We build welding and handling cells for makers of vehicle frames. We need a floor-standing six-axis industrial robot arm that can move heavy parts and is delivered ready to weld with a MIG torch.

1. Volume is 1,000 a year. It is a middle-priced product: cost matters, but downtime matters more.
2. It carries 210 kg at the tool face anywhere in its reach, with the load's centre up to 200 mm in front of the face and 150 mm to the side.
3. Reach is 2,700 mm from the vertical axis to the wrist's centre, all the way round, with no dead sector.
4. Speeds are at least 75°/s on the three main axes, 90°/s for the wrist's roll and bend, and 160°/s for turning the tool.
5. The wrist bends at least 110° each way. With the torch cable fitted, the roll and the tool each turn at least 150° each way.
6. It returns to a taught point within ±0.2 mm.
7. If control fails, the three main axes are stopped mechanically against their drives' full torque.
8. It weighs at most 1,400 kg ready to work, and is craned folded in one piece.
9. Our floor plates have eight M24 threads, in pairs 124 mm apart, 540 mm out along the diagonals. Two 20 mm locating pins stand 518 mm out on one diagonal.
10. The tool face follows ISO 9409-1-125-6-M10.
11. The torch is a 350 A type with a 32 mm body. No welding current may enter the arm, and a blow to the torch must signal a stop.
12. Our drive cabinet stands apart, takes 400 V three-phase at about 7 kVA, and connects by one motor cable and one data cable at the foot's rear.
13. Protection is IP65, in a hall at 10 to 50 °C.
14. Any motor can be exchanged on site without separating the links, and its axis zeroed again without a measuring rig.

## Design

**What 210 kg at 2.7 m asks for**

1. **Lengths.** The shoulder stands 350 mm out and 750 mm up, the link arm is 1,250 long, and the forearm runs 1,100 ahead with a 55 drop. Stretched out, that gives 350 + 1,250 + 1,101 = 2,701 mm. The tool face lies 230 beyond the wrist's centre, so the load's centre is up to 430 ahead of it and, with the side offset, 455 away.

2. **Holding torques.** The links' own share is an estimate, to be confirmed by weighing.

| Axis | Needed at rest, N·m | Rated / peak, N·m | Motor rpm at full speed |
|---|---|---|---|
| A1 | 0 | 5,800 / 14,000 | 3,730 |
| A2 | 4,800, balanced, at 10 °C | 5,800 / 14,000 | 3,640 |
| A3 | 4,100 | 4,400 / 11,000 | 3,300 |
| A4 | 960 | 1,300 / 2,600 | 3,630 |
| A5 | 960 | 1,100 / 2,200 | 4,500 |
| A6 | 310 | 800 / 1,800 | 4,820 |

A6, for example, holds 210 × 9.81 × 0.15 = 310 N·m. A1 has only inertia to move: about 3,500 kg·m² stretched out, which 14,000 N·m brings to 86°/s in 0.4 s.

**Holding up the link arm**

3. **A gas counterbalance.** Unbalanced, A2 must hold about 10,400 N·m, far over its 6,000 N·m reducer. A cylinder therefore pulls on a pin 200 mm from the shoulder axis. With a 52 piston and a 30 rod its area is 1,417 mm², and 217 bar gives 30.7 kN. On a lever of 190 mm that bears 5,800 N·m. At 10 °C it loses about 200 N·m of this.
   A steel spring with the same flat force, 24 to 30.7 kN over 242 mm, would have a rate of 28 N/mm and need 1,100 mm of deflection. The pivots come within 634 mm of each other. Two 0.95 l accumulators fit beside the barrel. A fast stroke in heat is estimated at 298 bar, and a bursting disc opens at 345.

4. **Cycloidal reducers as joints.** Their own angular contact bearings carry the tilting load, so A1 to A3 need no others. A1 and A2 each have the same 410 mm unit of ratio 260; a 27 N·m motor gives 27 × 260 = 7,000 N·m before losses. The faces drive by friction. The weaker one has 24 M12 screws at about 35 kN on a 385 circle, which hold 19 kN·m at a friction of 0.12.

**A full circle, and still a stop**

5. **A trailing stop on A1.** A fixed peg and lug with 70 mm of width between them, at 231 mm radius, would cost 17° of the circle. A lever that the column's lug throws over allows ±185°. At peak torque it takes about 62 kN and leans on a polyurethane buffer.

6. **Curved stop bars on A2 and A3.** Each has two 16 mm dowels to take the blow and a buffer at each end. These stops are sized for peak drive torque, not for a crash at full speed. Software limits brake first; after a crash the stop is renewed and the robot overhauled. If control fails, those limits fail too, so the stops and buffers of A1 to A3 must be resized to halt full speed and full load against the driving motor. A1 alone brings ½ × 3,500 × 1.5² = 3,940 J, and its spinning rotor and the motor's push add to that. Longer buffers may cost A1 at most 5° each way, or the full circle is lost, and A2 nothing at its forward end, where the level link arm gives the 2,701 mm.

**Keeping weight off the wrist**

7. **Wrist motors at the elbow's rear.** Three motors of 12.4 kg at the wrist instead would add 37 × 9.81 × 1.4 = 508 N·m at A3, which has about 300 to spare. At the rear they help to balance the forearm.

8. **Three drive shafts.** The motors need a 136 mm pitch and the wrist's inputs 56, so the outer shafts run at 6.6° and every shaft has a universal joint at each end. The shafts are 28 mm thick and whirl at about 7,000 rpm, against A6's 4,820. The joints' own limit of 5,000 rpm leaves under 4%: their maker must confirm A6's speed, or A6 is slowed to the brief's 160°/s, 4,190 rpm.

9. **A forked wrist.** A5's drive passes through the hollow A4 reducer in a tube, and A6's shaft runs inside that tube. Mitre gears and a spur train in each cheek lead on. The spur gears reach 17 m/s, so they are case-hardened and honed to ISO 1328 grade 5. The compact wrist reducers must be made to order, as catalogue units of this size are rated lower.

10. **Materials.** Base, column and link arm are ductile iron, for stiffness. Forearm and wrist housings are A356-T6 aluminium, because 28 kg more at the wrist would use up A3's reserve. The column's neck is a closed box with 30 mm walls, at an estimated 130 MPa under peak torque, still to be tested.

**Torch and conduits**

11. **An insulated torch.** A 17 mm laminate disc parts it from the tool face. A collision sensor with a break contact carries the holder.

12. **Conduits inside the link arm.** Outside it they would snag on workpieces. In the base they roll in a loop round the pedestal. At the elbow they bend to three diameters' radius from A3 −90° to 110°, but only to 2.2 at the ends of its range. Larger loops would stand further out, but shorter conduit life means downtime, so this stays open: either the conduits' maker approves that bend for daily use, or A3's software limits are drawn in to −90° and 110°.

**Making 1,000 a year**

- Large housings: sand cast with cores, then milled. The aluminium ones are heat treated first, so that their threads bear the preloads.
- Wrist covers: gravity die cast, with draft.
- Guards and hoods: vacuum formed ABS, in halves that come off sideways.
- Brackets, sheet covers and connector box: laser cut, most of them then bent or rolled.
- Shafts: turned from bright bar. Spur gears: hobbed.
- Counterbalance cap: drop forged in one with its eye.
- Bought: motors with resolvers and brakes, reducers, mitre gears, universal joints, bearings, seals, accumulators, wire feeder, torch.

**Building and servicing it**

1. Screw the A1 reducer to the base; fit the trailing stop and cable bridge.
2. Lower the column on; fit the A1 motor.
3. Fit the link arm with its reducer, then the A2 motor.
4. Join the forearm to the link arm.
5. Build the wrist on a bench and screw it on from inside the forearm. Eight M12 screws hold about 2,600 N·m by friction, just A4's peak, so a dowel and a diamond pin back them.
6. Fit the drive shafts and the remaining motors.
7. Pin in the counterbalance; fit box, conduits, guards and torch; fill with oil.
8. Zero each axis with a probe on its gauge cartridge, whose pin drops into a notch on the next link.

For a motor exchange the arm is propped, since the brake leaves with the motor. A prop can't keep A2 down: without the load's 210 × 9.81 × 2.78 = 5,730 N·m the links leave 4,670 against the cylinder's 5,800, and the arm springs up. So before A2's motor comes out, with the load off and the arm propped, the cylinder's oil is let off at the pressure gauge's charging valve until the gauge reads zero. The prop then bears at most 4,670 / 1.25 = 3,700 N at the elbow, and the cylinder is pumped up again once the new motor's brake holds. Pulling a main motor also opens its reducer's oil room, so on A2 and A3 the oil is drained first.

**Check against the brief**

1. Volume: the processes suit 20 robots a week; supply of the special wrist reducers must be confirmed. Price: not costed. Downtime: not shown; the lives of gears and bearings must be worked out.
2. Payload: holding torques met on estimated link masses, but not shown for A3: at 4,100 of 4,400 N·m it needs the forearm weighed, and a larger reducer if that adds over 300. The reducers' bearings under the tilting load are to be tested.
3. Reach: met as drawn, 2,701 mm, through 370°; to be checked again with the resized stops.
4. Speeds: met, at 86, 84, 84, 100, 110 and 184°/s, with the motors at up to 3,730 of 4,500 rpm on A1 to A3 and 4,820 of 6,000 on the wrist.
5. Wrist: bend met, ±125°. With the torch, programs keep roll and tool within half a turn of zero; whether the cable's loop follows to ±150° is to be tested.
6. Repeatability: to be tested; there are no encoders on the joints' outputs.
7. Stops: sized for peak torque; to be tested. Not met for a runaway at full speed.
8. Mass: met on an estimate of 1,260 kg against 1,400. Four M20 eye bolts of 1,200 kg each take the slings; if two opposite ones bore it all, with the centre of gravity up to 70 mm off the middle, neither would carry more than about 710.
9. Floor plates: met in size and place, with eight 26 mm holes 540 out, 2 × 62 = 124 apart in pairs, and two 20 mm pin holes 518 out, whose fit is still to be toleranced.
10. Tool face: met, with six M10 threads on a 125 circle, an 80 recess and a 10 mm pin hole.
11. Torch: fit met by a 32 mm bore, stop signal by the break contact; insulation to be tested.
12. Supply: 400 V and both connectors met; 7 kVA to be tested. A2 alone takes 4,800 × 1.466 = 7,040 W, before losses, to lift at full speed, so the drives' mean and peak power must first be worked out and limited.
13. IP65 and temperature: to be tested.
14. Zeroing: met. Exchange: met, but safe on A2 only with the cylinder's oil let off; that and the refilling are to be tried.

The model below still has the weaker stops; I won't release it until the stronger ones are in and A2's motor exchange has been tried.

design.py (build123d, millimetres) builds the pieces and their assembly, and ends with product, the parts list, where each made piece names the folder of its shop programs. Its other words: bodies: what moves as one, the first standing still; joins: how the copies of a body hold; joints: a tree, each at 0 in the pose drawn; loops: pins that close a linkage; couples: gears, screws, belts and cables; followers: pushed along until they touch; springs: their two ends; cables: drawn only; order: each copy with the way it comes from, and how far; show: about six seconds of the product at work; stands: false if it is held, hung or bolted down; mounted: what a wall, door or bench holds; pushed: stays until it is moved on; yearly: how many are made in a year; spec: the ratings, loads, sizes and flows of such a product; drives: what moves each axis; tools: tool points with their payload; tolerances: datums, sizes and fits that matter, by piece. Part 1 of 6:

FILE: design.py
"""Six-axis industrial robot, 210 kg payload and 2,700 mm reach, with a welding torch.

Each link is drawn in its own frame: x along it, y along its bend axis (to the robot's left), the origin on the axis that carries it.
Round pieces are drawn about z. Step tables give a first z, then (diameter, end z) for each step.
"""

from bisect import bisect
from collections import defaultdict
from contextlib import contextmanager
from functools import cache
from itertools import accumulate
from math import acos, asin, atan2, copysign, cos, degrees, hypot, pi, radians, sin, sqrt, tan
from typing import NamedTuple

from build123d import *


X, Y, Z = Vector(1, 0, 0), Vector(0, 1, 0), Vector(0, 0, 1)
ON_PLANE = (Align.CENTER, Align.CENTER, Align.MIN)
UNDER_PLANE = (Align.CENTER, Align.CENTER, Align.MAX)


class Holes(NamedTuple):
    """Like holes: their mouths, the way out of the metal, and a kind: clear, blind, ream, tap, tap through, pocket or seat."""

    at: list
    out: Vector
    d: float
    depth: float
    kind: str = "clear"
    fine: float = 0

    @property
    def pitch(self):
        return self.fine or COARSE_PITCH[self.d]


class Lead(float):
    """A z in a step table at which a seal slides on: the edge there has a long, shallow lead-in."""


class Buffer(NamedTuple):
    """A polyurethane block on a steel sole, and the y of the screws that are sunk in it."""

    width: float
    length: float
    height: float
    screws: tuple


class Gear(NamedTuple):
    module: float
    teeth: int
    start: float
    end: float

    @property
    def radius(self):
        return self.module * self.teeth / 2

    @property
    def tip(self):
        return self.module * (self.teeth + 2)


class Strip(NamedTuple):
    """Bent sheet: the corners (x, z) of its underside, its edges in y, its thickness and inner bend radius."""

    path: list
    y0: float
    y1: float
    t: float
    r: float


class Motor(NamedTuple):
    square: float
    shield: float
    corner: float
    notch: float
    flange: float
    spigot: float
    circle: float
    screw: int
    stator: float
    rotor: float
    housing: float
    cover: float
    cap: float
    bearing: tuple
    shaft: tuple
    power_socket: float


class Reducer(NamedTuple):
    """Two-stage cycloidal unit. z = 0 is the case's seat, and the carrier's face looks to +z."""

    spigot: float
    back: float
    flange_d: float
    flange: float
    body_d: float
    body: float
    carrier_d: float
    face: float
    case_circle: float
    case_screws: int
    carrier_circle: float
    carrier_screws: int
    wheel: Gear
    pins: int


def polar(r, angle):
    return r * cos(radians(angle)), r * sin(radians(angle))


def facing(way, at=(0, 0, 0), turn=0):
    """The place at a point whose z looks that way. Its x lies along X, or along Y if it looks along X, and is then turned."""
    side = Y if abs(way.X) > 0.9 else X
    return Plane(at, x_dir=side - way * side.dot(way), z_dir=way).location * Rot(0, 0, turn)


def point(place, x=0, y=0, z=0):
    return (place * Pos(x, y, z)).position


def heading(place, way=Z):
    return point(place, *way) - place.position


def bolt_circle(place, d, count, first=None):
    """Points on a circle; without a first angle they straddle the x axis."""
    return [point(place, *polar(d / 2, (180 / count if first is None else first) + 360 * k / count)) for k in range(count)]


def bearing_seat(sizes):
    """Diameter (N7) and depth of the bore that an outer ring is pressed into."""
    return sizes[1] - PRESS, sizes[2]


def spot_face(holes, d, rise=5):
    """Flats round the mouths of holes in a curved or cast face."""
    return Holes([Vector(at) + holes.out * rise for at in holes.at], holes.out, d, rise, "pocket")


def buffer_taps(buffer, place):
    return Holes([point(place, 0, y) for y in buffer.screws], heading(place), 6, 11, "tap")


def gauge_holes(at, out, wall):
    """The thread of a mastering cartridge, and the way for its pin through the wall."""
    return [Holes([at], out, 8, wall, "tap through")] if wall <= SHORT_REACH else [Holes([at], out, 8, 11, "tap"), Holes([at], out, 6.8, wall)]


def oil_port(at, out, d, wall):
    """The thread of a taper plug, and the way on through a thick wall."""
    pitch, length, _ = TAPER_PLUGS[d]
    return [Holes([at], out, d, length + 4, "tap", pitch), Holes([at], out, d - pitch, wall)]


def holder_seats(place, depth, packing=0):
    """The threads and the dowels' holes under a gauge holder."""
    screws, dowels = ([point(place, x, side * y, -packing) for x, y in GAUGE_HOLDER_SCREWS] for side in (1, -1))
    return Holes(screws, heading(place), 6, depth, "tap"), Holes(dowels, heading(place), GAUGE_DOWEL[0], GAUGE_DOWEL[1] - GAUGE_HOLDER.t - packing, "ream")


def notch_seat(at, out, size="Short"):
    d, _, sunk = NOTCH_PINS[size]
    return Holes([at], out, d, sunk, "ream")


# ---- Axes and pose
SHOULDER_X, SHOULDER_Z = 350, 750
LINK_LENGTH = 1250
FOREARM, FOREARM_DROP = 1100, 55
FLANGE_X = 230
POSE = {"A1": 0, "A2": -140, "A3": 132, "A4": -42, "A5": 0, "A6": 102}
RANGE = {"A1": (-185, 185), "A2": (-146, 0), "A3": (-119, 155), "A4": (-350, 350), "A5": (-125, 125), "A6": (-350, 350)}
PAYLOAD_KG = 210

# ---- Standard parts and fits
COARSE_PITCH = {3: 0.5, 4: 0.7, 5: 0.8, 6: 1, 8: 1.25, 10: 1.5, 12: 1.75, 16: 2, 20: 2.5, 24: 3}
CLEARANCE = {3: 3.4, 5: 5.5, 6: 6.6, 8: 9, 10: 11, 12: 13.5, 16: 17.5, 24: 26}
CAP_HEAD = {3: 5.5, 5: 8.5, 6: 10, 8: 13, 10: 16, 12: 18, 16: 24}  # ISO 4762
# The reducers' faces carry their torque by friction. Their screws are tightened to these N m:
# in class 8.8, M10 48 and M12 85; in 10.9, M8 36, M10 71, M12 123 and M16 300; in 12.9, M8 42.
SCREW_CLASS = {"M8x60": "12.9", "M8x80": "10.9", "M10x30": "8.8", "M10x80": "10.9", "M12x45": "10.9", "M12x55": "8.8", "M16x60": "10.9"}  # ISO 898-1
KEY_FLATS = {3: 2.5, 5: 4, 6: 5, 8: 6, 10: 8, 12: 10, 16: 14}
BUTTON_HEAD = {5: (9.5, 2.75), 6: (10.5, 3.3)}  # ISO 7380
HEXAGON_HEAD = {8: (13, 5.3), 20: (30, 12.5)}  # ISO 4017
TAP_RUN_OUT = 2  # pitches of core hole under a blind thread
DRILL_POINT = 140
EDGE = 0.5  # chamfer of turned edges, of the castings' faced rims and of the mouths of seats
LEAD_IN = (1.2, 4.5)  # depth and length: 15 degrees
SHEET_EDGE = 0.3  # the open edges of sheet that is too long to tumble are brushed to this
SLIP, PILOT_PLAY, PRESS = 0.04, 0.1, 0.02
BACKLASH, RING_EDGE = 0.08, 0.3
FLANK_GRADE, FLANK_RA = 5, 0.4  # ISO 1328: the wrist's spur gears run at up to 17 m/s, and their flanks are honed after hardening
SMALL_KEY, LARGE_KEY = (5, 5, 16, 3, 2.3, 0.3), (10, 8, 32, 5, 3.3, 0.5)  # DIN 6885 A: width, height, length, depth in shaft and in hub, chamfer
CIRCLIP = {17: (16.2, 1), 28: (26.6, 1.5), 30: (28.6, 1.5)}  # DIN 471: groove, thickness
BORE_CIRCLIP = (40, 42.5, 1.75)  # DIN 472: bore, groove, thickness
GROOVE_PLAY = 0.1
SHAFT_BEARING, IDLER_BEARING, TUBE_BEARING = (17, 35, 10), (17, 40, 12), (30, 72, 19)  # 6003, 6203, 6306
SWING_BEARING, EYE_BEARING, NEEDLE_CUP, TAIL_BEARING = (65, 90, 13), (45, 75, 40), (17, 23, 12), (30, 42, 7)  # 6913, NNF 5009, HK1712, 6806
SWING_SEAL, ELBOW_SEAL, PINION_SEAL, INNER_SEAL = (65, 90, 8), (32, 47, 7), (20, 30, 7), (17, 30, 7)  # DIN 3760
LIP_GRIP = 1.8  # by which a free lip is smaller than its shaft
CORD, RING_GROOVE, FACE_GROOVE_DEPTH, ROUND_GROOVE_DEPTH = 2, 2.7, 1.6, 1.5  # static O-rings: squeezed 20% in a face and 25% round a spigot
DOWEL_D, DOWEL_LENGTH, WASHER, HUB_SCREW = 10, 24, (6.4, 12, 1.6), 5
DIAMOND = (4, 7)  # half diagonals of a diamond pin
TOOLING_D = 6.8  # holes by which large castings are screwed to the machine's table
OIL_PLUG = (-10, (16, 0), (21, 3))  # DIN 908 M16 x 1.5
PLUG_PITCH = 1.5
TAPER_PLUGS, PLUG_SUNK = {8: (1, 8, 4), 10: (1, 8, 5), 18: (PLUG_PITCH, 10, 8)}, 1.5  # DIN 906: pitch, length, socket; the thread tapers 1 in 16
# Mastering: a probe presses a cartridge's pin out by up to 5, and the pin drops into a notch on the next link
# at A1 0, A2 -90, A3 90 and A4 to A6 0 degrees
# Each cartridge's seat and each pin's hole is milled from the datum of its axis's reducer, so that the pins pass 1 apart.
SHORT_REACH, LONG_REACH, GAUGE_THREAD, NOTCH_DEPTH, GAUGE_SPOT_D = 12, 70, 8, 1.5, 18
GAUGE_BODY = ((8, 0), (16, 10), (13, 22))
GAUGE_CARTRIDGE, LONG_CARTRIDGE = (-SHORT_REACH, (3, -GAUGE_THREAD), *GAUGE_BODY), (-LONG_REACH, (3, 4 - LONG_REACH), (6.5, -GAUGE_THREAD), *GAUGE_BODY)
NOTCH_PINS = {"Short": (8, 10, 8), "Roll": (8, 16, 10), "Elbow": (10, 70, 18), "Base": (10, 100, 19)}  # diameter, length, and how deep each is pressed in
# A holder is set to its axis's zero, and then reamed and pinned together with what it stands on.
GAUGE_HOLDER, GAUGE_BLOCK, GAUGE_DOWEL = Strip([(-95, 0), (9, 0)], -14, 14, 8, 0), Strip([(-95, 0), (-70.5, 0)], -14, 14, 12, 0), (5, 28)
GAUGE_HOLDER_SCREWS = [(-88, 7), (-76, -7)]
GAUGE_HOLDER_CORNER = 5  # cut off its tail, which passes the fork's cheek when A5 is on its buffer
GAUGE_HOLDER_HOLES, GAUGE_BLOCK_HOLES = (Holes([(x, y, strip.t) for x, y in GAUGE_HOLDER_SCREWS], Z, CLEARANCE[6], strip.t) for strip in (GAUGE_HOLDER, GAUGE_BLOCK))
GAUGE_HOLDER_DOWELS, GAUGE_BLOCK_DOWELS = (Holes([(x, -y, strip.t) for x, y in GAUGE_HOLDER_SCREWS], Z, GAUGE_DOWEL[0], strip.t, "ream") for strip in (GAUGE_HOLDER, GAUGE_BLOCK))
GAUGE_HOLDER_TAP, = gauge_holes((0, 0, GAUGE_HOLDER.t), Z, GAUGE_HOLDER.t)
# The software limits brake each axis short of its stops. A drive's peak torque squeezes a buffer with about 50 MPa; it is renewed after a crash.
BUFFERS = {"Base buffer": Buffer(30, 80, 40, (-25, 25)), "Shoulder buffer": Buffer(25, 56, 30, (-16, 16)), "Elbow buffer": Buffer(30, 38, 25, (-10, 10))}
BUFFER_SOLE, STOP_DOWEL, STOP_DOWEL_PLAY = 4, (16, 50), 0.25  # a stop bar lifts off its dowels; a blow that overcomes its screws sets it against them
PAD_HEIGHT = 10
WRIST_BUFFER = (-12, (8, 0), (44, BUFFER_SOLE + PAD_HEIGHT))  # it holds A5's peak torque before metal meets the fork
RING_TERMINAL_BARE_HOLE = 8.4  # hole in the palm
RING_TERMINAL_BARE_B = 13  # palm width
RING_TERMINAL_BARE_T = 2.0  # palm thickness
RING_TERMINAL_BARE_L = 30  # length overall
RING_TERMINAL_BARE_TUBE = 7.5  # tube diameter
RING_TERMINAL_BARE_INNER = 5.5  # tube bore
RING_TERMINAL_BARE_BARREL = 11  # tube length for the crimp
TERMINAL_MOUTH = facing(X, (RING_TERMINAL_BARE_L - RING_TERMINAL_BARE_B / 2, 0, RING_TERMINAL_BARE_TUBE / 2))

# ---- Motors and reducers
MAIN_MOTOR = Motor(180, 150, 244, 62, 18, 160, 215, 12, 160, 100, 175, 240, 268, (35, 72, 17), (6, (32, 48)), 40)
WRIST_MOTOR = Motor(130, 112, 168, 41, 12, 110, 145, 8, 108, 66, 160, 220, 248, (25, 52, 15), (8, (20, 32)), 23)
MOTOR_KEY, SPLINE = 27, (6, 16, 20, 4)  # the main motors' shafts are keyed; the wrist motors' are splined to ISO 14: 6 x 16 x 20, 4 wide
AIR_GAP, SHIELD, END_WINDING = 1, 24, 15
RESOLVER_D, RESOLVER_LENGTH, RESOLVER_CAP_D, RESOLVER_ROTOR_D = 60, 20, 100, 24
MOTOR_SCREW_LENGTH, A1_MOTOR_TURN = {12: 35, 8: 25}, 157.5
SPIGOT_HEIGHT, BRAKE_LENGTH, BRAKE_DISC = 4, 30, (20, 24)
MOTOR_SEAL, MOTOR_SEAL_BACKING = (MAIN_MOTOR.bearing[0], 52, 7), 2  # DIN 3760: it keeps the reducer's oil out of a main motor and its brake
MOTOR_SEAL_SEAT = Holes([(0, 0, SPIGOT_HEIGHT)], Z, *MOTOR_SEAL[1:], "seat")
SOCKET_D, SOCKET_HEIGHT, SOCKET_SPREAD, SOCKET_PITCH = 23, 18, 22, {23: 1, 40: 1.5}  # M23 and M40 round connectors
PLUG, LARGE_PLUG = (6, (27, 30), (24, 52), (18, 64)), (6, (46, 34), (38, 60), (26, 72))
MAIN_REDUCER = Reducer(350, 55, 410, 35, 360, 50, 330, 62, 385, 24, 290, 16, Gear(1.5, 78, -50, -38), 60)
ELBOW_REDUCER = Reducer(250, 35, 300, 25, 252, 40, 230, 60, 276, 16, 190, 12, Gear(1.5, 66, -32, -20), 64)
CRANKS, CRANK_D, CAM_D, CENTRE_BORE = 3, 30, 42, 56
RACE_STEP, UNIT_SEAL, UNIT_PLAY = 12, 7, 0.03  # sections of a unit's main bearings and lip seal, and its running gap
MOTOR_RECESS, OIL_ROOM = 5, 3
INPUT_GEAR = Gear(1.5, 18, 98, 114)
INPUT_PINION = (6, (48, 66), (22, INPUT_GEAR.start), (INPUT_GEAR.tip, INPUT_GEAR.end))
ELBOW_GEAR = Gear(1.5, 18, 232, 247)
ELBOW_PINION = (6, (48, 66), (ELBOW_SEAL[0], Lead(218)), (22, ELBOW_GEAR.start), (ELBOW_GEAR.tip, ELBOW_GEAR.end))
PINION_SOCKET, PINION_RELIEF = (6, (32, 54)), (40, 45, 50)
PINION_TAP = Holes([(-INPUT_PINION[1][0] / 2, 0, MOTOR_KEY)], -X, 8, 9, "tap through")
CASE_RING_STEP, MOTOR_RING = 4, 166  # O-rings: so much wider than a case's spigot, and under a motor's flange
CARRIER_FILLER, FILLER_WAY = Holes([(0, -108, MAIN_REDUCER.face)], Z, 16, 14, fine=PLUG_PITCH), 12

# ---- Base
FOOT_HEIGHT, FOOT_RING_R, FOOT_REACH, FOOT_WIDTH, FOOT_CORNER = 35, 445, 600, 220, 45
TONGUE_REACH, TONGUE_WIDTH = 600, 380
BASE_TOP = 268
PEDESTAL = [(0, 20), (275, 20), (275, 36), (252, 60), (222, 200), (216, BASE_TOP), (0, BASE_TOP)]
PEDESTAL_ROOM = [(0, -10), (266, -10), (222, 40, 30), (192, 190), (0, 190)]  # it flares with the outside, so the wall runs evenly into the foot
FEET = (45, 135, 225, 315)
FLOOR_HOLES = Holes([point(Rot(0, 0, a), 540, y, FOOT_HEIGHT) for a in FEET for y in (-62, 62)], Z, CLEARANCE[24], FOOT_HEIGHT, "pocket")
FLOOR_CHAMFERS = [Holes([p - Z * drop for p in FLOOR_HOLES.at], out, FLOOR_HOLES.d, 1, "seat") for drop, out in ((0, Z), (FOOT_HEIGHT, -Z))]
FLOOR_PINS = Holes([point(Rot(0, 0, a), 518, 0, FOOT_HEIGHT) for a in FEET[::2]], Z, 20, FOOT_HEIGHT)
# The folded robot is hoisted at A1 0 by four slings, one to each foot, from a lifting cross 2,000 across; its centre of gravity lies within 70 of their middle.
LIFTING_SEAT = FOOT_HEIGHT - 2
LIFTING_TAPS = Holes([(*polar(565, a), LIFTING_SEAT) for a in FEET], Z, 20, LIFTING_SEAT, "tap through")
EYE_BOLT, EYE_BOLT_RING = [(0, -30), (8.5, -30), (10, -28.5), (10, 0), (20, 0), (20, 6), (4, 14), (0, 14)], (28, 8, 35)  # DIN 580 M20: shank and collar; the ring's radii and height
LIFTING_SPOTS = spot_face(LIFTING_TAPS, 44, FOOT_HEIGHT - LIFTING_SEAT)
BASE_TOOLING = Holes([point(Rot(0, 0, a), 480, y, FOOT_HEIGHT) for a in FEET for y in (-25, 25)], Z, TOOLING_D, FOOT_HEIGHT)
SOLE_RELIEF, SOLE_RELIEF_R = 8, 500
A1_SEAT = facing(Z, (0, 0, BASE_TOP))
BASE_BORE = Holes([A1_SEAT.position], Z, MAIN_REDUCER.spigot, MAIN_REDUCER.back + OIL_ROOM, "seat")
BASE_TAPS = Holes(bolt_circle(A1_SEAT, MAIN_REDUCER.case_circle, MAIN_REDUCER.case_screws), Z, 12, 24, "tap")
# The column's lug meets the trailing stop 165 from its pivot, and the buffer backs it at 122: 62 kN at the lug leave 22 kN on the pin.
STOP_ANGLE, STOP_PAD_Y, STOP_PIVOT_Z, STOP_SWING = 135, 218, 120, 23
STOP_SIDE = Rot(0, 0, STOP_ANGLE - 90)
STOP_PAD, STOP_PAD_BACK = [(60, 125), (135, 145, 10), (168, 228, 10), (85, 264, 10)], 130  # half of its outline
STOP_RECESS, STOP_PIN_BOSS = [(40, 85, 10), (125, 140), (125, 266)], (70, 160)
STOP_PIN, STOP_WASHER = (25, 70), (17, 30, 3)  # ISO 8735, ISO 7089
STOP_PIN_TAP = Holes([(0, 0, STOP_PIN[1])], Z, 16, 24)
STOP_THICKNESS, STOP_EYE_R, STOP_HALF, STOP_LENGTH, STOP_PLAY = 25, 26, 20, 168, 0.5
STOP_WALL = [(STOP_PAD_Y - STOP_THICKNESS, BASE_TOP), (STOP_PAD_Y - STOP_THICKNESS, 76, 12), (240, 30), (240, BASE_TOP)]  # section of the wall behind the recess, cored out below it
STOP_PIVOT = Holes([point(STOP_SIDE, 0, STOP_PAD_Y, STOP_PIVOT_Z)], heading(STOP_SIDE, Y), STOP_PIN[0], STOP_PIN[1] - STOP_THICKNESS - 2 * STOP_PLAY, "ream")
STOP_EYE = Holes([(0, 0, STOP_THICKNESS)], Z, STOP_PIN[0] + STOP_PLAY, STOP_THICKNESS)
STOP_LEANS = {way: STOP_SIDE * facing(Y, (0, STOP_PAD_Y, STOP_PIVOT_Z), 180 - way * STOP_SWING) for way in (1, -1)}
STOP_CHEEK, STOP_CHEEK_AT = (40, 80, 33), 122
STOP_SEATS = [lean * Plane((way * (STOP_HALF + BUFFERS["Base buffer"].height), STOP_CHEEK_AT, STOP_CHEEK[2] / 2), x_dir=Z, z_dir=X * -way).location for way, lean in STOP_LEANS.items()]
STOP_BUFFER_TAPS = [buffer_taps(BUFFERS["Base buffer"], seat) for seat in STOP_SEATS]
A1_GAUGE_AT, NOTCH_RIB = polar(211, 285), [(0, 150), (17, 150), (13, BASE_TOP), (0, BASE_TOP)]
A1_NOTCH = notch_seat((*A1_GAUGE_AT, BASE_TOP), Z, "Base")
BASE_DRAIN = Holes([(226, 0, 222)], X, 16, 52, "tap through", PLUG_PITCH)
DRAIN_BOSS_D = 40
GUARD_TOP, GUARD_TOP_R, GUARD_FOOT_R, GUARD_RIM_R, GUARD_T, GUARD_CORNER = 349, 346, 417, 442, 3, 10
DORMER_X, DORMER_WIDTH, DORMER_TOP, DORMER_DRAFT, DORMER_R = -449, 350, 135, 8, 20
GUARD_HOLES = Holes(bolt_circle(Pos(0, 0, FOOT_HEIGHT + GUARD_T), 860, 6), Z, CLEARANCE[6], GUARD_T)
GUARD_TAPS = Holes([p - Z * GUARD_T for p in GUARD_HOLES.at], Z, 6, 15, "tap")
GUARD_SLOPE = (GUARD_FOOT_R - GUARD_TOP_R) / (GUARD_TOP - FOOT_HEIGHT)
GUARD_SEAM, STRAP_Z, STRAP_T, STRAP_SPAN, STRAP_WIDTH, STRAP_SCREW_ANGLE = 0.5, 250, 5, 7, 20, 2  # the guard's halves come off sideways
STRAP_CONE_R = GUARD_FOOT_R - GUARD_SLOPE * (STRAP_Z - FOOT_HEIGHT)
STRAP_R = STRAP_CONE_R * hypot(1, GUARD_SLOPE) - GUARD_T - STRAP_T
STRAP_PLACES = [Rot(0, 0, a) * Pos(STRAP_CONE_R, 0, STRAP_Z) * Rot(0, -degrees(atan2(GUARD_SLOPE, 1)), 0) * Pos(-GUARD_T - STRAP_T, 0) for a in (0, 180)]

# ---- Connector box and resolver board
BOX_FRONT, BOX_REAR, BOX_TOP, BOX_HALF, BOX_LIP, BOX_T = -475, -635, 165, 175, 22, 2.5
TRAY = Strip([(BOX_REAR - BOX_LIP, BOX_TOP - BOX_T), (BOX_REAR, BOX_TOP - BOX_T), (BOX_REAR, FOOT_HEIGHT), (BOX_FRONT, FOOT_HEIGHT),
              (BOX_FRONT, BOX_TOP - BOX_T), (BOX_FRONT + BOX_LIP, BOX_TOP - BOX_T)], -BOX_HALF, BOX_HALF, BOX_T, BOX_T)
LID_STANDOFF, LID_FOAM = (5, 7.1, 6), (14, 5)  # the standoffs leave the foam squeezed by 30%
LID_GAP = LID_STANDOFF[2] - BOX_T
LID_HALF, LID_TOP, LID_FOOT, LID_T = BOX_HALF + LID_GAP, BOX_TOP + LID_GAP, FOOT_HEIGHT + 0.5, 1.5
LID = Strip([(-LID_HALF, LID_FOOT), (-LID_HALF, LID_TOP), (LID_HALF, LID_TOP), (LID_HALF, LID_FOOT)], BOX_REAR - BOX_LIP, BOX_FRONT + BOX_LIP, LID_T, LID_T)
LID_SEAL_X = (BOX_REAR - 10, BOX_FRONT + 10)
LID_SCREWS = [(x, y) for x in (BOX_REAR - 14, BOX_FRONT + 14) for y in (-140, 0, 140)]
LID_HOLES = Holes([(-y, x, LID_TOP + LID_T) for x, y in LID_SCREWS], Z, 6, LID_T)
LID_EARTH = Holes([(-70, -515, LID_TOP)], -Z, 8, LID_T)
TRAY_LID_SEATS = Holes([(x, y, BOX_TOP) for x, y in LID_SCREWS], Z, LID_STANDOFF[1], BOX_T)
TRAY_FLOOR = FOOT_HEIGHT + BOX_T
TRAY_HOLES = Holes([(x, y, TRAY_FLOOR) for x in (-500, -585) for y in (-150, -20)], Z, CLEARANCE[6], BOX_T)
BOX_TAPS = Holes([(x, y, FOOT_HEIGHT) for x, y, _ in TRAY_HOLES.at], Z, 6, 16, "tap")
BASE_EARTH = Holes([(-565, 2, FOOT_HEIGHT)], Z, 8, 15, "tap")
TRAY_BOND = Holes([Vector(BASE_EARTH.at[0]) + Z * BOX_T], Z, CLEARANCE[8], BOX_T)
INLET_Z, SUPPLY_Y, HARNESS_Y = 85, -116, -55
THICK_D, THIN_D = 58, 40  # corrugated conduits: the motor harness runs in a thin one; the torch supply in a thin one through the base, and from there in a thick one
TRAY_GLANDS = Holes([(BOX_FRONT, y, INLET_Z) for y in (HARNESS_Y, SUPPLY_Y)], X, 40, BOX_T)
TRAY_SUPPLY = Holes([(BOX_REAR, SUPPLY_Y, INLET_Z)], -X, TRAY_GLANDS.d, BOX_T)
TRAY_MOTOR = Holes([(BOX_REAR, -30, INLET_Z + 15)], -X, 58, BOX_T)
TRAY_DATA = Holes([(BOX_REAR, 75, INLET_Z + 25)], -X, 25, BOX_T)
TRAY_EARTH = Holes([(BOX_REAR + BOX_T, 140, INLET_Z + 25)], X, 8, BOX_T)
BOARD_LENGTH, BOARD_WIDTH, BOARD_T, BOARD_HOLE_INSET, BOARD_HOLE_D, BOARD_STANDOFF = 130, 80, 1.6, 5, 3.2, 12
BOARD_PLACE = Pos(-555, 85, FOOT_HEIGHT + BOARD_STANDOFF) * Rot(0, 0, -90)
BOARD_HOLES = Holes([(i * (BOARD_LENGTH / 2 - BOARD_HOLE_INSET), j * (BOARD_WIDTH / 2 - BOARD_HOLE_INSET), BOARD_T) for i in (-1, 0, 1) for j in (-1, 1)], Z, BOARD_HOLE_D, BOARD_T)
RESOLVER_HEADERS = [(21 * (k - 2.5), 27) for k in range(6)]
DATA_HEADER, HEADER_TOP = (-35, -30), 8
STANDOFF_D, FITTING_THREAD, LOCK_NUT, EARTH_NUT = 4.2, 12, 6, (8, 13, 6.8)
TRAY_STANDOFFS = Holes([point(BOARD_PLACE, x, y, BOX_T - BOARD_STANDOFF) for x, y, _ in BOARD_HOLES.at], Z, STANDOFF_D, BOX_T)

# ---- Rotating column
A1_FACE = BASE_TOP + MAIN_REDUCER.face
PLATE_R, PLATE_UNDER, PLATE_TOP, DRUM_TOP, WELL_R, PILOT_DEPTH = 355, 354, 374, 430, 166, 5
HUB_RIM_R, HUB_SKIRT, MOTOR_PASSAGE = (171, 180), 4, 250
PLATE = [(0, A1_FACE - PILOT_DEPTH), (HUB_RIM_R[0] - 1, A1_FACE - PILOT_DEPTH), *((r, A1_FACE - PILOT_DEPTH - HUB_SKIRT) for r in HUB_RIM_R), (186, PLATE_UNDER),
         (PLATE_R, PLATE_UNDER), (PLATE_R - 0.5, PLATE_TOP, 5), (245, PLATE_TOP, 15), (215, DRUM_TOP, 8), (0, DRUM_TOP)]
DRUM_GROOVE = [(189, PLATE_UNDER - 5), (218, PLATE_UNDER - 5), (214, 394, 8), (191, 394, 8)]
GATE_FLAT_Y = PLATE_R - 2.5  # the ingate is milled off the plate's rim
CARRIER_WALL = 40
SHOULDER_FACE_Y = 12
A2_FACE = SHOULDER_FACE_Y + PILOT_DEPTH
SHOULDER_AXIS = facing(Y, (SHOULDER_X, 0, SHOULDER_Z))
SHOULDER_CROWN = [(233, SHOULDER_FACE_Y), (233, 90), (188, 240)]
SHOULDER_CUP = [(0, 60), (186, 60, 8), (208, 104, 40), (198, 165, 60), (166, 250), (0, 250)]
SHOULDER_MOUTH = facing(Vector(*polar(1, 82), 0), (SHOULDER_X, 192, SHOULDER_Z))
NECK_Y, NECK_CORNER = (20, 162), 24
NECK = [(365, 110, 280), (600, 135, 500), (700, 150, 540)]  # z, rear x, front x
# The neck is a closed box; its core is held, and its sand comes out, by the conduit's passage.
NECK_ROOM, NECK_WALL, NECK_ROOM_EDGE = [(196, 428, 25), (288, 428, 25), (380, 516, 16), (275, 516, 40), (196, 562, 18)], 30, 12
NECK_PASSAGE, NECK_PASSAGE_D = (255, 478), 66
PIVOT_X, PIVOT_Z, BALANCE_Y = -480, 670, -168
COLLAR_T, COLLAR_FOOT = 24, DRUM_TOP - 25
COLLAR = [((170, 135), (200, 170, 760)), ((60, 188), (70, 235, 735)), ((-60, 188), (-100, 250, 700)),
          ((-150, 128), (-300, 185, 695)), ((-197, 5), (-490, 5, 700))]  # foot on the drum, and top edge
PIVOT_BOSS_R, INNER_BOSS_Y, OUTER_BOSS_Y = 52, (-40, 40), (-348, -296)
STRUT = [(70, 360), (-130, 400, 200), (-300, 490, 200), (-450, 690), (-515, 660), (-300, 430, 200), (-120, 358)]
STRUT_Y, STRUT_EDGE = (-338, -300), 10
WEB = [(-230, 405), (-470, 680), (-540, 690, 30), (-690, 410, 25), (-640, 385, 30)]
WEB_Y = (-324, -304)
ACCESSORY_TAPS = Holes([(x, WEB_Y[0], 440) for x in (-610, -410)], -Y, 20, WEB_Y[1] - WEB_Y[0], "tap through")  # for a load that rides on the column; not for hoisting
SLOT_ANGLE, SLOT_R, SLOT_WIDTH = 145, 234, 280
SLOT_COVER_SPAN, SLOT_COVER_T, SLOT_COVER_HEIGHT = 66, 3, 24
SLOT_SCREW_ANGLES, SLOT_SCREW_Z = (-30, 30), 9
SLOT_TAPS = [Holes([(*polar(PLATE_R, SLOT_ANGLE + a), PLATE_UNDER + SLOT_SCREW_Z)], Vector(*polar(1, SLOT_ANGLE + a)), 6, 15, "tap") for a in SLOT_SCREW_ANGLES]
A1_CARRIER = facing(Z, (0, 0, A1_FACE + CARRIER_WALL))
A2_CARRIER = SHOULDER_AXIS * Pos(0, 0, A2_FACE + CARRIER_WALL)
SPOT_FACE, SPOT_FACE_D = 3, 322
A1_PILOT = Holes([(0, 0, A1_FACE - PILOT_DEPTH)], -Z, MAIN_REDUCER.carrier_d, PILOT_DEPTH, "seat")
A2_PILOT = Holes([(SHOULDER_X, SHOULDER_FACE_Y, SHOULDER_Z)], -Y, MAIN_REDUCER.carrier_d, PILOT_DEPTH, "seat")
A1_SPOT = Holes([point(A1_CARRIER, z=SPOT_FACE)], Z, SPOT_FACE_D, SPOT_FACE, "pocket")
A1_HOLES, A2_HOLES = (Holes(bolt_circle(at, MAIN_REDUCER.carrier_circle, MAIN_REDUCER.carrier_screws), heading(at), CLEARANCE[16], CARRIER_WALL) for at in (A1_CARRIER, A2_CARRIER))
A2_SPOTS = spot_face(A2_HOLES, 28, SPOT_FACE)
PIN_D = EYE_BEARING[0]
PIVOT_BORE = Holes([(PIVOT_X, OUTER_BOSS_Y[0], PIVOT_Z)], -Y, PIN_D, INNER_BOSS_Y[1] - OUTER_BOSS_Y[0], "seat")
PIN_CIRCLE, PIN_HEAD_D, PIN_HEAD = 62, 76, 6
PIVOT_TAPS = Holes(bolt_circle(facing(-Y, PIVOT_BORE.at[0]), PIN_CIRCLE, 2), -Y, 6, 13, "tap")
STOP_LUG = [(15, BASE_TOP + 4, 3), (52, PLATE_UNDER + 5)]  # half of its outline; it throws the trailing stop over
STOP_LUG_SECTION = [(221.5, BASE_TOP), (245, BASE_TOP), (247, PLATE_TOP), (219.5, PLATE_TOP)]
PLATE_BOSS_AT, PLATE_BOSS = (0, -240, PLATE_UNDER), [(0, 10), (62, 10), (20, 50, 15), (0, 50)]
EYE_PAD_D, EYE_PAD = 56, 3  # milled pads that locate the counterbalance's eyes
PIVOT_PADS = [facing(Y * way, (PIVOT_X, y + way * EYE_PAD, PIVOT_Z)) for way, y in ((1, OUTER_BOSS_Y[1]), (-1, INNER_BOSS_Y[0]))]
APRON, APRON_ANGLES = [(318, 366), (346, 358), (505, 484, 6), (494, 497, 6)], (178, 258)
RIBS = [(180, 24, 0, [(200, 366), (335, 366), (497, 488), (490, 650), (462, 680), (200, 426)]),
        (223, 44, 2, [(172, 400), (230, 366), (335, 366), (455, 462), (225, 446, 60), (172, 428)])]  # angle, thickness, draft, outline: they carry the counterbalance's pull to the drum
COLUMN_TOOLING = Holes([(*polar(320, a), PLATE_TOP) for a in (56, 80, 102, 285, 305, 330)], Z, TOOLING_D, PLATE_TOP - PLATE_UNDER)
WEB_TOOLING = Holes([(x, WEB_Y[0], z) for x, z in ((-560, 470), (-560, 560), (-655, 415), (-500, 420))], -Y, TOOLING_D, WEB_Y[1] - WEB_Y[0])
NECK_TOOLING = Holes([(x, NECK_Y[0], z) for x, z in ((325, 494), (217, 522))], -Y, TOOLING_D, NECK_WALL)
FAR_NECK_TOOLING = NECK_TOOLING._replace(at=[(x, NECK_Y[1], z) for x, _, z in NECK_TOOLING.at], out=Y)
RIM_BRACKET = Strip([(295, PLATE_TOP), (410, PLATE_TOP)], -36, 8, 8, 0)
RIM_CLAMP = (388, -14, PLATE_TOP + RIM_BRACKET.t)
RIM_BRACKET_HOLES = Holes([(x, *RIM_CLAMP[1:]) for x in (308, 330)], Z, CLEARANCE[6], RIM_BRACKET.t)
RIM_BRACKET_TAP = Holes([RIM_CLAMP], Z, 8, RIM_BRACKET.t, "tap through")
RIM_BRACKETS, COUPLING_TURN = [Rot(0, 0, angle) for angle in (0, 110)], 20
# A1's cable loop: both conduits are clamped on the foot, roll up side by side in a bend of three diameters' radius, and are clamped twice under the plate.
# The bend travels from 232 to 48 degrees; over the rest of the circle a bridge carries the upper runs clear of the trailing stop
LOOP_LOWER_R, LOOP_UPPER_R, LOOP_PITCH, LOOP_BEND, LOOP_START, LOOP_ENDS = 294, 273, THIN_D + 1, 320, 222, (216, 181)
TWIN_HEIGHT, TWIN_WALL, TWIN_LUG = 26, 4, (26, 10)
TWIN_EDGE = (LOOP_PITCH + THIN_D) / 2 + TWIN_WALL
TWIN_HOLES = Holes([(TWIN_EDGE + x, 0, TWIN_LUG[1]) for x in (7, 19)], Z, CLEARANCE[6], TWIN_LUG[1])
FOOT_CLAMP = Rot(0, 0, LOOP_START) * Pos(PEDESTAL[1][0] + TWIN_EDGE + 5, 0, FOOT_HEIGHT)
PLATE_CLAMPS = [Rot(0, 0, angle) * Pos(LOOP_UPPER_R + LOOP_PITCH / 2, 0, PLATE_UNDER) * Rot(0, 180, 0) for angle in LOOP_ENDS]
FOOT_CLAMP_TAPS, PLATE_CLAMP_TAPS = (Holes([point(clamp, x) for clamp in clamps for x, *_ in TWIN_HOLES.at], heading(clamps[0]), 6, 13, "tap") for clamps in ([FOOT_CLAMP], PLATE_CLAMPS))
BRIDGE_R, BRIDGE_SPAN, BRIDGE_HEIGHT, BRIDGE_T, BRIDGE_BEND_R, BRIDGE_FOOT, BRIDGE_NOTCH = (264, 344), 88, 263, 3, 30, 32, (20, 40)
BRIDGE_PLACE = Rot(0, 0, 140) * Pos(0, 0, FOOT_HEIGHT)
BRIDGE_LEG = Strip([(0, BRIDGE_HEIGHT - BRIDGE_T), (BRIDGE_BEND_R + 2, BRIDGE_HEIGHT - BRIDGE_T), (BRIDGE_BEND_R + 2, 0), (BRIDGE_BEND_R + 2 + BRIDGE_FOOT, 0)], *BRIDGE_R, BRIDGE_T, BRIDGE_T)
BRIDGE_END = Rot(0, 0, -BRIDGE_SPAN / 2 - 90)
BRIDGE_SCREWS = [(BRIDGE_LEG.path[-1][0] - 11, r) for r in (296, 332)]
BRIDGE_HOLES = Holes([(p.X, side * p.Y, BRIDGE_T) for side in (1, -1) for p in (point(BRIDGE_END, *at) for at in BRIDGE_SCREWS)], Z, 8, BRIDGE_T)
BRIDGE_TAPS = Holes([point(BRIDGE_PLACE, x, y) for x, y, _ in BRIDGE_HOLES.at], Z, 6, 15, "tap")
DRUM_CLAMP_TAP, DRUM_CLAMP_TURN = Holes([(148, -120, DRUM_TOP)], Z, 8, 12, "tap"), 150


class JunctionBox(NamedTuple):
    """A die-cast box with two-tier terminals, and a screen between those for power and for signals: its size, its glands, and the ends that take a conduit."""

    size: tuple
    power: Holes
    signal: Holes
    earth: Holes
    ends: tuple

    @property
    def conduits(self):
        return [Holes([(way * self.size[0] / 2, 0, CONDUIT_ENTRY_Z)], X * way, THIN_D + 10, GLAND_LENGTH) for way in self.ends]

    @property
    def holes(self):
        return Holes([(way * (self.size[0] / 2 - 10), way * (10 - self.size[1] / 2), JUNCTION_FLOOR) for way in (1, -1)], Z, CLEARANCE[6], JUNCTION_FLOOR)


JUNCTION_FLOOR, CONDUIT_ENTRY_Z, GLAND_LENGTH = 6, 37, 18
COLUMN_JUNCTION = JunctionBox((130, 70, 80), Holes([(x, -16, 80) for x in (-26, 26)], Z, 24, GLAND_LENGTH), Holes([(x, 18, 80) for x in (-26, 26)], Z, 19, GLAND_LENGTH),
                              Holes([(54, 18, 80)], Z, 15, GLAND_LENGTH), (-1, 1))
ARM_JUNCTION = JunctionBox((160, 100, 80), Holes([(80, y, z) for y in (-22, 22) for z in (22, 58)], X, 24, GLAND_LENGTH), Holes([(x, 50, 62) for x in (60, 30, 0, -30)], Y, 19, GLAND_LENGTH),
                           Holes([(-56, 50, 62)], Y, 15, GLAND_LENGTH), (-1,))
COLUMN_BOX = Pos(40, 288, PLATE_TOP)
COLUMN_EARTH = Holes([(205, 265, PLATE_TOP)], Z, 8, 13, "tap")
PLATE_TAPS = Holes([point(place, x, y, PLATE_TOP) for place in RIM_BRACKETS for x, y, _ in RIM_BRACKET_HOLES.at]
                   + [point(COLUMN_BOX, x, y) for x, y, _ in COLUMN_JUNCTION.holes.at], Z, 6, 13, "tap")
GAUGE_BOSS_D, A1_GAUGE_Z = 24, 420
A1_GAUGE_BOSS = [(0, PLATE_UNDER), (GAUGE_BOSS_D / 2, PLATE_UNDER), (GAUGE_BOSS_D / 2 + 2, DRUM_TOP), (0, DRUM_TOP)]
A1_GAUGE = gauge_holes((*A1_GAUGE_AT, A1_GAUGE_Z), Z, A1_GAUGE_Z - PLATE_UNDER)
A1_GAUGE_SPOT = spot_face(A1_GAUGE[0], GAUGE_BOSS_D, DRUM_TOP - A1_GAUGE_Z)
A2_GAUGE_R, A2_GAUGE_ANGLE = 221, 200  # from the link arm's beam, toward the front
A2_NOTCH = notch_seat(point(Pos(A2_PILOT.at[0]) * Rot(0, A2_GAUGE_ANGLE - 90, 0), A2_GAUGE_R), -Y)


class Segment(NamedTuple):
    """A curved stop bar: radius of its middle, thickness, width, the angle of its middle and the angle that it spans; the angles of its screws, and of the dowels that take the blow."""

    r: float
    t: float
    width: float
    middle: float
    span: float
    screws: tuple
    dowels: tuple
    buffer: str

    def points(self, place, angles):
        return [point(place, *polar(self.r, angle)) for angle in angles]

    def seats(self, place):
        """Its threads and its dowels' holes in the casting."""
        return Holes(self.points(place, self.screws), heading(place), 10, 23, "tap"), Holes(self.points(place, self.dowels), heading(place), STOP_DOWEL[0], STOP_DOWEL[1] / 2, "ream")

    def ends(self):
        return [Plane((*polar(self.r, way * self.span / 2), self.width / 2), x_dir=(*polar(1, way * self.span / 2), 0), z_dir=(*polar(1, way * (self.span / 2 + 90)), 0)).location for way in (1, -1)]


SHOULDER_STOP = Segment(220, 25, 60, 55, 77, (-31, -12, 12, 31), (-22, 22), "Shoulder buffer")
ELBOW_STOP = Segment(168, 30, 40, 18, 51, (-18, 18), (-9, 9), "Elbow buffer")
SHOULDER_STOP_PLACE = facing(-Y, A2_PILOT.at[0], SHOULDER_STOP.middle)
SHOULDER_STOP_TAPS, SHOULDER_STOP_DOWELS = SHOULDER_STOP.seats(SHOULDER_STOP_PLACE)

# ---- Link arm
HUB_SEAT_Y, HUB_FACE_Y = A2_FACE - MAIN_REDUCER.face, -130
A2_SEAT = facing(Y, (0, HUB_SEAT_Y, 0))
HUB = [(0, HUB_SEAT_Y), (205, HUB_SEAT_Y), (207, -75, 150), (196, HUB_FACE_Y, 6), (0, HUB_FACE_Y)]
RIDGE_X, RIDGE_Y, RIDGE_R, RIDGE_HALF = 790, -379, 3200, 56  # crest of the arc that the cover lies on
BEAM = [(-60, -72, 174), (60, -70, 198), (200, -70, 193), (350, -80, 172), (520, -102, 153), (720, -134, 140), (900, -166, 130), (1060, -189, 124), (1220, -192, 120)]  # x, inner y, half width
BEAM_FLANK = [(0.012, 0.45), (0.06, 0.82), (0.22, 1), (0.48, 0.95), (0.76, 0.73)]  # share of the depth, share of the half width
BEAM_WALL, BEAM_ROOM_X, HUB_WALL_R = 15, (115, 1085), 220
LOWER_SCARF = [(-80, -182), (420, -392), (-80, -392)]
UPPER_SCARF = [(900, -398), (1115, -292), (1260, -286), (1260, -398)]
HEEL_X, HEEL_R = 35, 280
END_ROOMS, END_ROOM_TOP = ([(10, -140), (120, -140), (120, -247), (10, -202)], [(1080, -180), (1116, -180), (1116, -274), (1080, -290)]), 118
HEAD_Y, HEAD_R = (-300, -185), 148
HEAD = [(0, HEAD_Y[1]), (HEAD_R, HEAD_Y[1]), (HEAD_R + 1, -235, 150), (HEAD_R - 14, HEAD_Y[0], 6), (0, HEAD_Y[0])]
ELBOW_AXIS = facing(Y, (LINK_LENGTH, 0, 0))
ARM_SEAT_Y = -140
A3_FACE = ARM_SEAT_Y - ELBOW_REDUCER.face
A3_CARRIER = facing(-Y, (LINK_LENGTH, A3_FACE - CARRIER_WALL, 0))
HEAD_CUP = [(0, -243), (113, -243), (119, -320), (0, -320)]
HEAD_PILOT = Holes([(LINK_LENGTH, HEAD_Y[1], 0)], Y, ELBOW_REDUCER.carrier_d, HEAD_Y[1] - A3_FACE, "seat")
HEAD_HOLES = Holes(bolt_circle(A3_CARRIER, ELBOW_REDUCER.carrier_circle, ELBOW_REDUCER.carrier_screws), -Y, CLEARANCE[16], CARRIER_WALL)
HEAD_SPOTS = spot_face(HEAD_HOLES, 28, SPOT_FACE)
HEAD_RELIEF_D, HEAD_RELIEF = 140, 10
HUB_CUP_D, HUB_CUP, HUB_PILOT_DEPTH = 344, 62, 14
HUB_BORE = Holes([A2_SEAT.position], Y, MAIN_REDUCER.spigot, HUB_PILOT_DEPTH, "seat")
HUB_TAPS = Holes(bolt_circle(A2_SEAT, MAIN_REDUCER.case_circle, MAIN_REDUCER.case_screws), Y, 12, 24, "tap")
LINK_TOOLING = [Holes([(-90, HUB_FACE_Y, z) for z in (-50, 50)], -Y, 8, HUB_SEAT_Y - HUB_CUP - HUB_FACE_Y, "tap through", 1),  # closed by taper plugs
                Holes([(LINK_LENGTH, HEAD_CUP[0][1], z) for z in (-35, 35)], -Y, 8, A3_FACE - HEAD_RELIEF - HEAD_CUP[0][1], "tap through", 1)]
CRANK_R, LUG_R, LUG_Y, EYE_GAP = 200, 46, (-232, -198), 60
LUG_ROOT = (90, 90, 70)  # x, z, radius
EYE_SLOT = [(-120, 110), (20, 135, 40), (70, 175, 30), (130, 270), (-120, 270)]
LUG_BORE = Holes([(0, LUG_Y[0], CRANK_R)], -Y, PIN_D, 128, "seat")
LUG_TAPS = Holes(bolt_circle(facing(-Y, LUG_BORE.at[0]), PIN_CIRCLE, 2), -Y, 6, 13, "tap")
CRANK_BOSS_Y = (BALANCE_Y + EYE_GAP / 2, -88)
HUB_LUGS, HUB_LUG_SPAN = (-111, 147), 16  # angles from the beam, toward the front
HUB_LUG = [(190, -95), (232, -60), (232, 6), (210, 6), (210, -48), (190, -48)]
A2_GAUGE_Y, GAUGE_EAR_SPAN = -61, 7
GAUGE_EAR = [(190, -80), (210, A2_GAUGE_Y - SPOT_FACE), (232, A2_GAUGE_Y - SPOT_FACE), *HUB_LUG[2:]]
A2_GAUGE = gauge_holes(point(Rot(0, A2_GAUGE_ANGLE, 0), A2_GAUGE_R, A2_GAUGE_Y), -Y, HUB_LUG[2][1] - A2_GAUGE_Y)
HEAD_EAR, HEAD_EAR_Y = Pos(LINK_LENGTH, 0) * Rot(0, 90 - ELBOW_STOP.middle, 0) * Pos(ELBOW_STOP.r, 0), (-208, -195)
A3_GAUGE = gauge_holes(point(HEAD_EAR, 0, HEAD_EAR_Y[0] + SPOT_FACE), -Y, HEAD_EAR_Y[1] - HEAD_EAR_Y[0] - SPOT_FACE)
A2_GAUGE_SPOT, A3_GAUGE_SPOT = (spot_face(gauge[0], GAUGE_SPOT_D, SPOT_FACE) for gauge in (A2_GAUGE, A3_GAUGE))
CRANK_PADS = [facing(Y * way, (0, y + way * EYE_PAD, CRANK_R)) for way, y in ((1, LUG_Y[1]), (-1, CRANK_BOSS_Y[0]))]
ELBOW_LUG, ELBOW_LUG_SPAN = [(155, -200), (155, -144), (184, -144), (222, -200)], 14
LINK_EARTH, EARTH_BOSS_D = Holes([(610, -140, 0)], -Y, 8, 13, "tap"), 30  # under the cover
HUB_PLUG_WAY = Vector(cos(radians(129)), 0, -sin(radians(129)))
HUB_PLUG_SEAT, HUB_PLUG_RECESS_D = HUB_PLUG_WAY * 195 + Y * -94, 34

HUB_PLUG = Holes([HUB_PLUG_SEAT], HUB_PLUG_WAY, 16, 26, "tap through", PLUG_PITCH)
NUBS, NUB_D, NUB_Y = [(470, 178), (625, 182)], 30, -296  # x and height of two bosses for accessories
FRONT_NUBS, FRONT_NUB = [(356, -336), (488, -348)], [(0, 62), (12, 62), (9, 84, 3), (0, 84)]  # x and y of two more on the front flank, and half their section
HUB_NUBS, HUB_NUB_Y, HUB_NUB = (-127, -167), -115, [(0, 190), (14, 190), (11, 217, 4), (0, 217)]  # angles of two more on the hub's rim
# Both conduits are held where they enter the link arm, on posts, and where they leave it, on a bracket
LINK_CLAMP_TAPS, CLAMP_POST = Holes([(205, HUB_FACE_Y, 12), (136, HUB_FACE_Y, -48)], -Y, 8, 12, "tap"), 125
SCARF_WAY = (Vector(UPPER_SCARF[1]) - Vector(UPPER_SCARF[0])).normalized()
LINK_BRACKET, LINK_BRACKET_PLACE = Strip([(-94, 0), (-44, 0), (-44, 74)], -114, 12, 8, 8), Plane(Vector(UPPER_SCARF[1]) - SCARF_WAY * 19, x_dir=-Z, z_dir=SCARF_WAY.cross(Z)).location
LINK_BRACKET_HOLES = Holes([(-82, y, LINK_BRACKET.t) for y in (-62, -1)], Z, CLEARANCE[6], LINK_BRACKET.t)
SCARF_TAPS = Holes([point(LINK_BRACKET_PLACE, x, y) for x, y, _ in LINK_BRACKET_HOLES.at], heading(LINK_BRACKET_PLACE), 6, 11, "tap")
EXIT_CLAMP_TAPS, EXIT_TURNS = Holes([(LINK_BRACKET.path[1][0], y, z) for y, z in ((-94, 48), (-13, 54))], X, 8, LINK_BRACKET.t, "tap through"), (-14, -34)
COVER_X, COVER_WIDTH, COVER_T = (262, 955), 104, 2
WINDOWS = ((170, 290, 112), (230, 400, 68), (520, 700, 68), (820, 1050, 68), (952, 1060, 112))  # from and to along the ridge, and width
LOWER_MOUTH = [(120, 100, 8), (236, 52), (236, -52), (120, -100, 8)]  # it blunts the edge at which the scarf opens the beam
RIDGE_AXIS = Pos(RIDGE_X, RIDGE_Y + RIDGE_R, 0) * Rot(0, 0, -90)
COVER_ENDS = [degrees(asin((x - RIDGE_X) / RIDGE_R)) for x in COVER_X]
COVER_SPAN, COVER_PLACE = COVER_ENDS[1] - COVER_ENDS[0], RIDGE_AXIS * Rot(0, 0, sum(COVER_ENDS) / 2)
COVER_SCREW_ANGLES, COVER_SCREW_Z = (-5, 0, 5), (-43, 43)
RIDGE_TAPS = [Holes([point(COVER_PLACE, *polar(RIDGE_R, a), z) for z in COVER_SCREW_Z], heading(COVER_PLACE, Vector(*polar(1, a))), 6, 8, "tap") for a in COVER_SCREW_ANGLES]

# ---- Counterbalance: z runs from the fixed pivot along the rod, x points down
EYE_R, EYE_WIDTH, EYE_TAIL, EYE_TAIL_WIDTH, EYE_BLEND = 50, 40, 80, 44, 12
EYE_BORE = Holes([(0, 0, EYE_WIDTH / 2)], Z, *bearing_seat(EYE_BEARING), "seat")
STUD_D, STUD_PITCH, STUD_LENGTH = 24, 2, 28
EYE_TAP = Holes([(EYE_TAIL, 0, 0)], X, STUD_D, 31, "tap", STUD_PITCH)
EYE_LOCK = Holes([(EYE_TAIL - 16, 0, EYE_WIDTH / 2)], Z, 6, (EYE_WIDTH - STUD_D) / 2 + 1, "tap through")
BARREL_D, BARREL_PITCH, PISTON_D, ROD_D, CAP_R = 70, 2, 52, 30, 52
BARREL = (95, (BARREL_D, 398))
BARREL_BORE = (Lead(BARREL[0]), (PISTON_D, BARREL[1][1]))
# The head is screwed home on its O-ring. The cap, which is in one with the rear eye, stops 1 to 3 short of home,
# where its eye and its posts are in line with the head's, and a lock nut holds it there.
END_CAP, END_CAP_BORE, CAP_BLADE, CAP_ROOT_R, FORGING_DRAFT, FORGING_STOCK = (79, (2 * CAP_R, 118)), (93, (BARREL_D, 118)), 60, 6, 5, 1.5
MOUTH_DRAFT, MOUTH_STOCK = 3, 4
CAP_EYE = facing(Y, turn=-90)
CAP_EYE_BORE = EYE_BORE._replace(at=[Y * EYE_WIDTH / 2], out=Y)
CAP_NUT, CAP_NUT_SLOT = (BARREL_D, 92, 12), (3.5, 8)  # DIN 981 KM 14
CYLINDER_HEAD = (376, (2 * CAP_R, 430), (60, 444))
BUSH_SEAT_D, ROD_PLAY = 34, 0.05  # ISO 3547: a housing of H7, and a rod that is f7 with its chrome
ROD_BUSH = (ROD_D + SLIP, BUSH_SEAT_D + 3 * PRESS, 12)  # its bore as fitted, and its outside as sold
CYLINDER_HEAD_BORE = (376, BARREL[1], (60, 400.4), (44, 420), (37, 422), (ROD_D + 0.2, 432), (BUSH_SEAT_D, 444))
ROD_SEAL, PISTON_SEAL, GUIDE_RING, BARREL_RING = (ROD_D - 1.4, 40, 8), (41, PISTON_D + 1.2, 4), (49, PISTON_D - SLIP, 9.5), (54, 3)
ROD_SEAL_GROOVE = (ROD_SEAL[1], CYLINDER_HEAD_BORE[4][1], CYLINDER_HEAD_BORE[4][1] + ROD_SEAL[2])  # the seal is squeezed in past a collar, which keeps it there
PORT_Z, PORT_FLAT, PORT_D, PORT_THREAD, OIL_WAY, POST_Z = 411, 49, 16, 10, 7, (104, 382)
HEAD_FLATS = [Holes([way * CAP_R + Z * PORT_Z], way, 24, CAP_R - PORT_FLAT, "pocket") for way in (X, -X, -Y, Y)]
HEAD_PORTS = [Holes([h.at[0] - h.out * h.depth], h.out, PORT_D, 30, "tap through", PLUG_PITCH) for h in HEAD_FLATS]
CAP_POSTS, HEAD_POSTS = ([Holes([way * CAP_R + Z * z], way, 6, 10, "tap") for way in (Y, -Y)] for z in POST_Z)
CAP_VENT, BREATHER = Holes([(CAP_R, 0, END_CAP_BORE[0] + 3)], X, 5, CAP_R - BARREL_D / 2, "tap through"), (-5, (5, 0), (8, 4), (6, 12))
ROD_SHOULDER, ROD_SPIGOT_D, ROD_SPIGOT, PISTON_THREAD = -511, 28, 11, 25  # from the rod's eye
ROD = (ROD_SHOULDER - PISTON_THREAD, (STUD_D, ROD_SHOULDER), (ROD_SPIGOT_D - SLIP, Lead(ROD_SHOULDER + ROD_SPIGOT)), (ROD_D - ROD_PLAY, -EYE_TAIL), (STUD_D, STUD_LENGTH - EYE_TAIL))
ROD_RING_GROOVE = (ROD_SPIGOT_D - 2 * ROUND_GROOVE_DEPTH, ROD_SHOULDER + 3, ROD_SHOULDER + 3 + RING_GROOVE)
PISTON, PISTON_BORE = (-PISTON_THREAD, (PISTON_D - 0.4, ROD_SPIGOT)), (-PISTON_THREAD, (STUD_D, 0), (ROD_SPIGOT_D, Lead(ROD_SPIGOT)))
PISTON_GROOVES = [(ring[0], z, z + ring[2] + 2 * GROOVE_PLAY) for ring, z in ((GUIDE_RING, -14), (PISTON_SEAL, 1))]
PISTON_LOCK = Holes([(PISTON_D / 2, 0, -19.5)], X, 6, (PISTON_D - STUD_D) / 2 + 1, "tap through")
RELIEF, RELIEF_DEPTH = 4, 3  # thread reliefs: width, and less in diameter
ROD_GROOVES = [(STUD_D - RELIEF_DEPTH, z, z + RELIEF) for z in (ROD_SHOULDER - RELIEF, -EYE_TAIL)]
BARREL_GROOVES = [(BARREL_D - RELIEF_DEPTH, z, z + RELIEF) for z in (136, 370)]
CAP_RELIEF, CYLINDER_HEAD_RELIEF = ((BARREL_D + 1, z, z + RELIEF) for z in (END_CAP_BORE[0], CYLINDER_HEAD_BORE[1][1] - RELIEF))
ACCUMULATOR_D, ACCUMULATOR_LENGTH, ACCUMULATOR_OFFSET, ELBOW_BLOCK = 88, 238, 85, 22
SADDLE_Z, SADDLE_T, SADDLE, SADDLE_BORE, BAND_T = 205, 15, (124, ACCUMULATOR_D), BARREL_D + 0.4, 0.8  # a band draws both accumulators into a saddle on the barrel
ELBOW_PORT = Holes([(ELBOW_BLOCK / 2, 0, ACCUMULATOR_OFFSET - PORT_FLAT)], X, PORT_D, PORT_THREAD + 5, fine=PLUG_PITCH)
BURSTING_DISC = (-PORT_THREAD, (PORT_D, 0), (21, 14))
PRESSURE_GAUGE = (*BURSTING_DISC, (40, 40))
BELLOWS_FOLDS, BELLOWS_R, BELLOWS_CUFF, CUFF_GRIP, HEAD_CLIP, ROD_CLIP = 16, (19, 33), 10, 0.5, (63, 64.4, 9), (33.4, 34.8, 9)
BELLOWS_VENT_D, BELLOWS_VENTS = 4, 2  # it breathes under its first folds
REAR_PIN = (-PIN_HEAD, (PIN_HEAD_D, 0), (PIN_D - SLIP, PIVOT_BORE.depth - 4))
FRONT_PIN = (-PIN_HEAD, (PIN_HEAD_D, 0), (PIN_D - SLIP, LUG_BORE.depth - 4))
PIN_HOLES = Holes(bolt_circle(Pos(0, 0, -PIN_HEAD), PIN_CIRCLE, 2), -Z, CLEARANCE[6], PIN_HEAD)
SPACER_D, SPACER_BORE, SPACER_PLAY, EYE_FLOAT = 54, 45.2, 0.3, 0.5  # the rod's eye is located; the cylinder's floats into line with it
LONG_SPACER = INNER_BOSS_Y[0] - EYE_PAD - BALANCE_Y - EYE_WIDTH / 2 - EYE_FLOAT
SHORT_SPACER = (EYE_GAP - EYE_WIDTH) / 2 - EYE_PAD - SPACER_PLAY
HOOD_Z, HOOD_TOP, HOOD_BOTTOM, HOOD_T, HOOD_EDGE, HOOD_DRAFT = (68, 444), -134, 156, 2.5, 16, 4
HOOD_NECK_R, HOOD_NECK, HOOD_SEAM = 44, 8, 0.5
HOOD_BEAD_Z, HOOD_BEAD = 140, [(-30, -1), (-8, 4), (8, 4), (30, -1)]  # a stiffening bead round the hood: z and height
LONG_POST, SHORT_POST, POST_THREAD = 65, 15, 8
HOOD_HOLE_D, WIDE_WASHER = 8, (6.4, 18, 1.6)  # ISO 7093; the holes take up where the cap has stopped
OUTER_HOOD, INNER_HOOD = (-CAP_R - LONG_POST - HOOD_T, 30, -38), (CAP_R + SHORT_POST + HOOD_T, 30, -100)  # y of the side, width of the flat crest, x of the eaves
GAUGE_WINDOW = Holes([(0, OUTER_HOOD[0], PORT_Z - 4)], -Y, 24, HOOD_T)
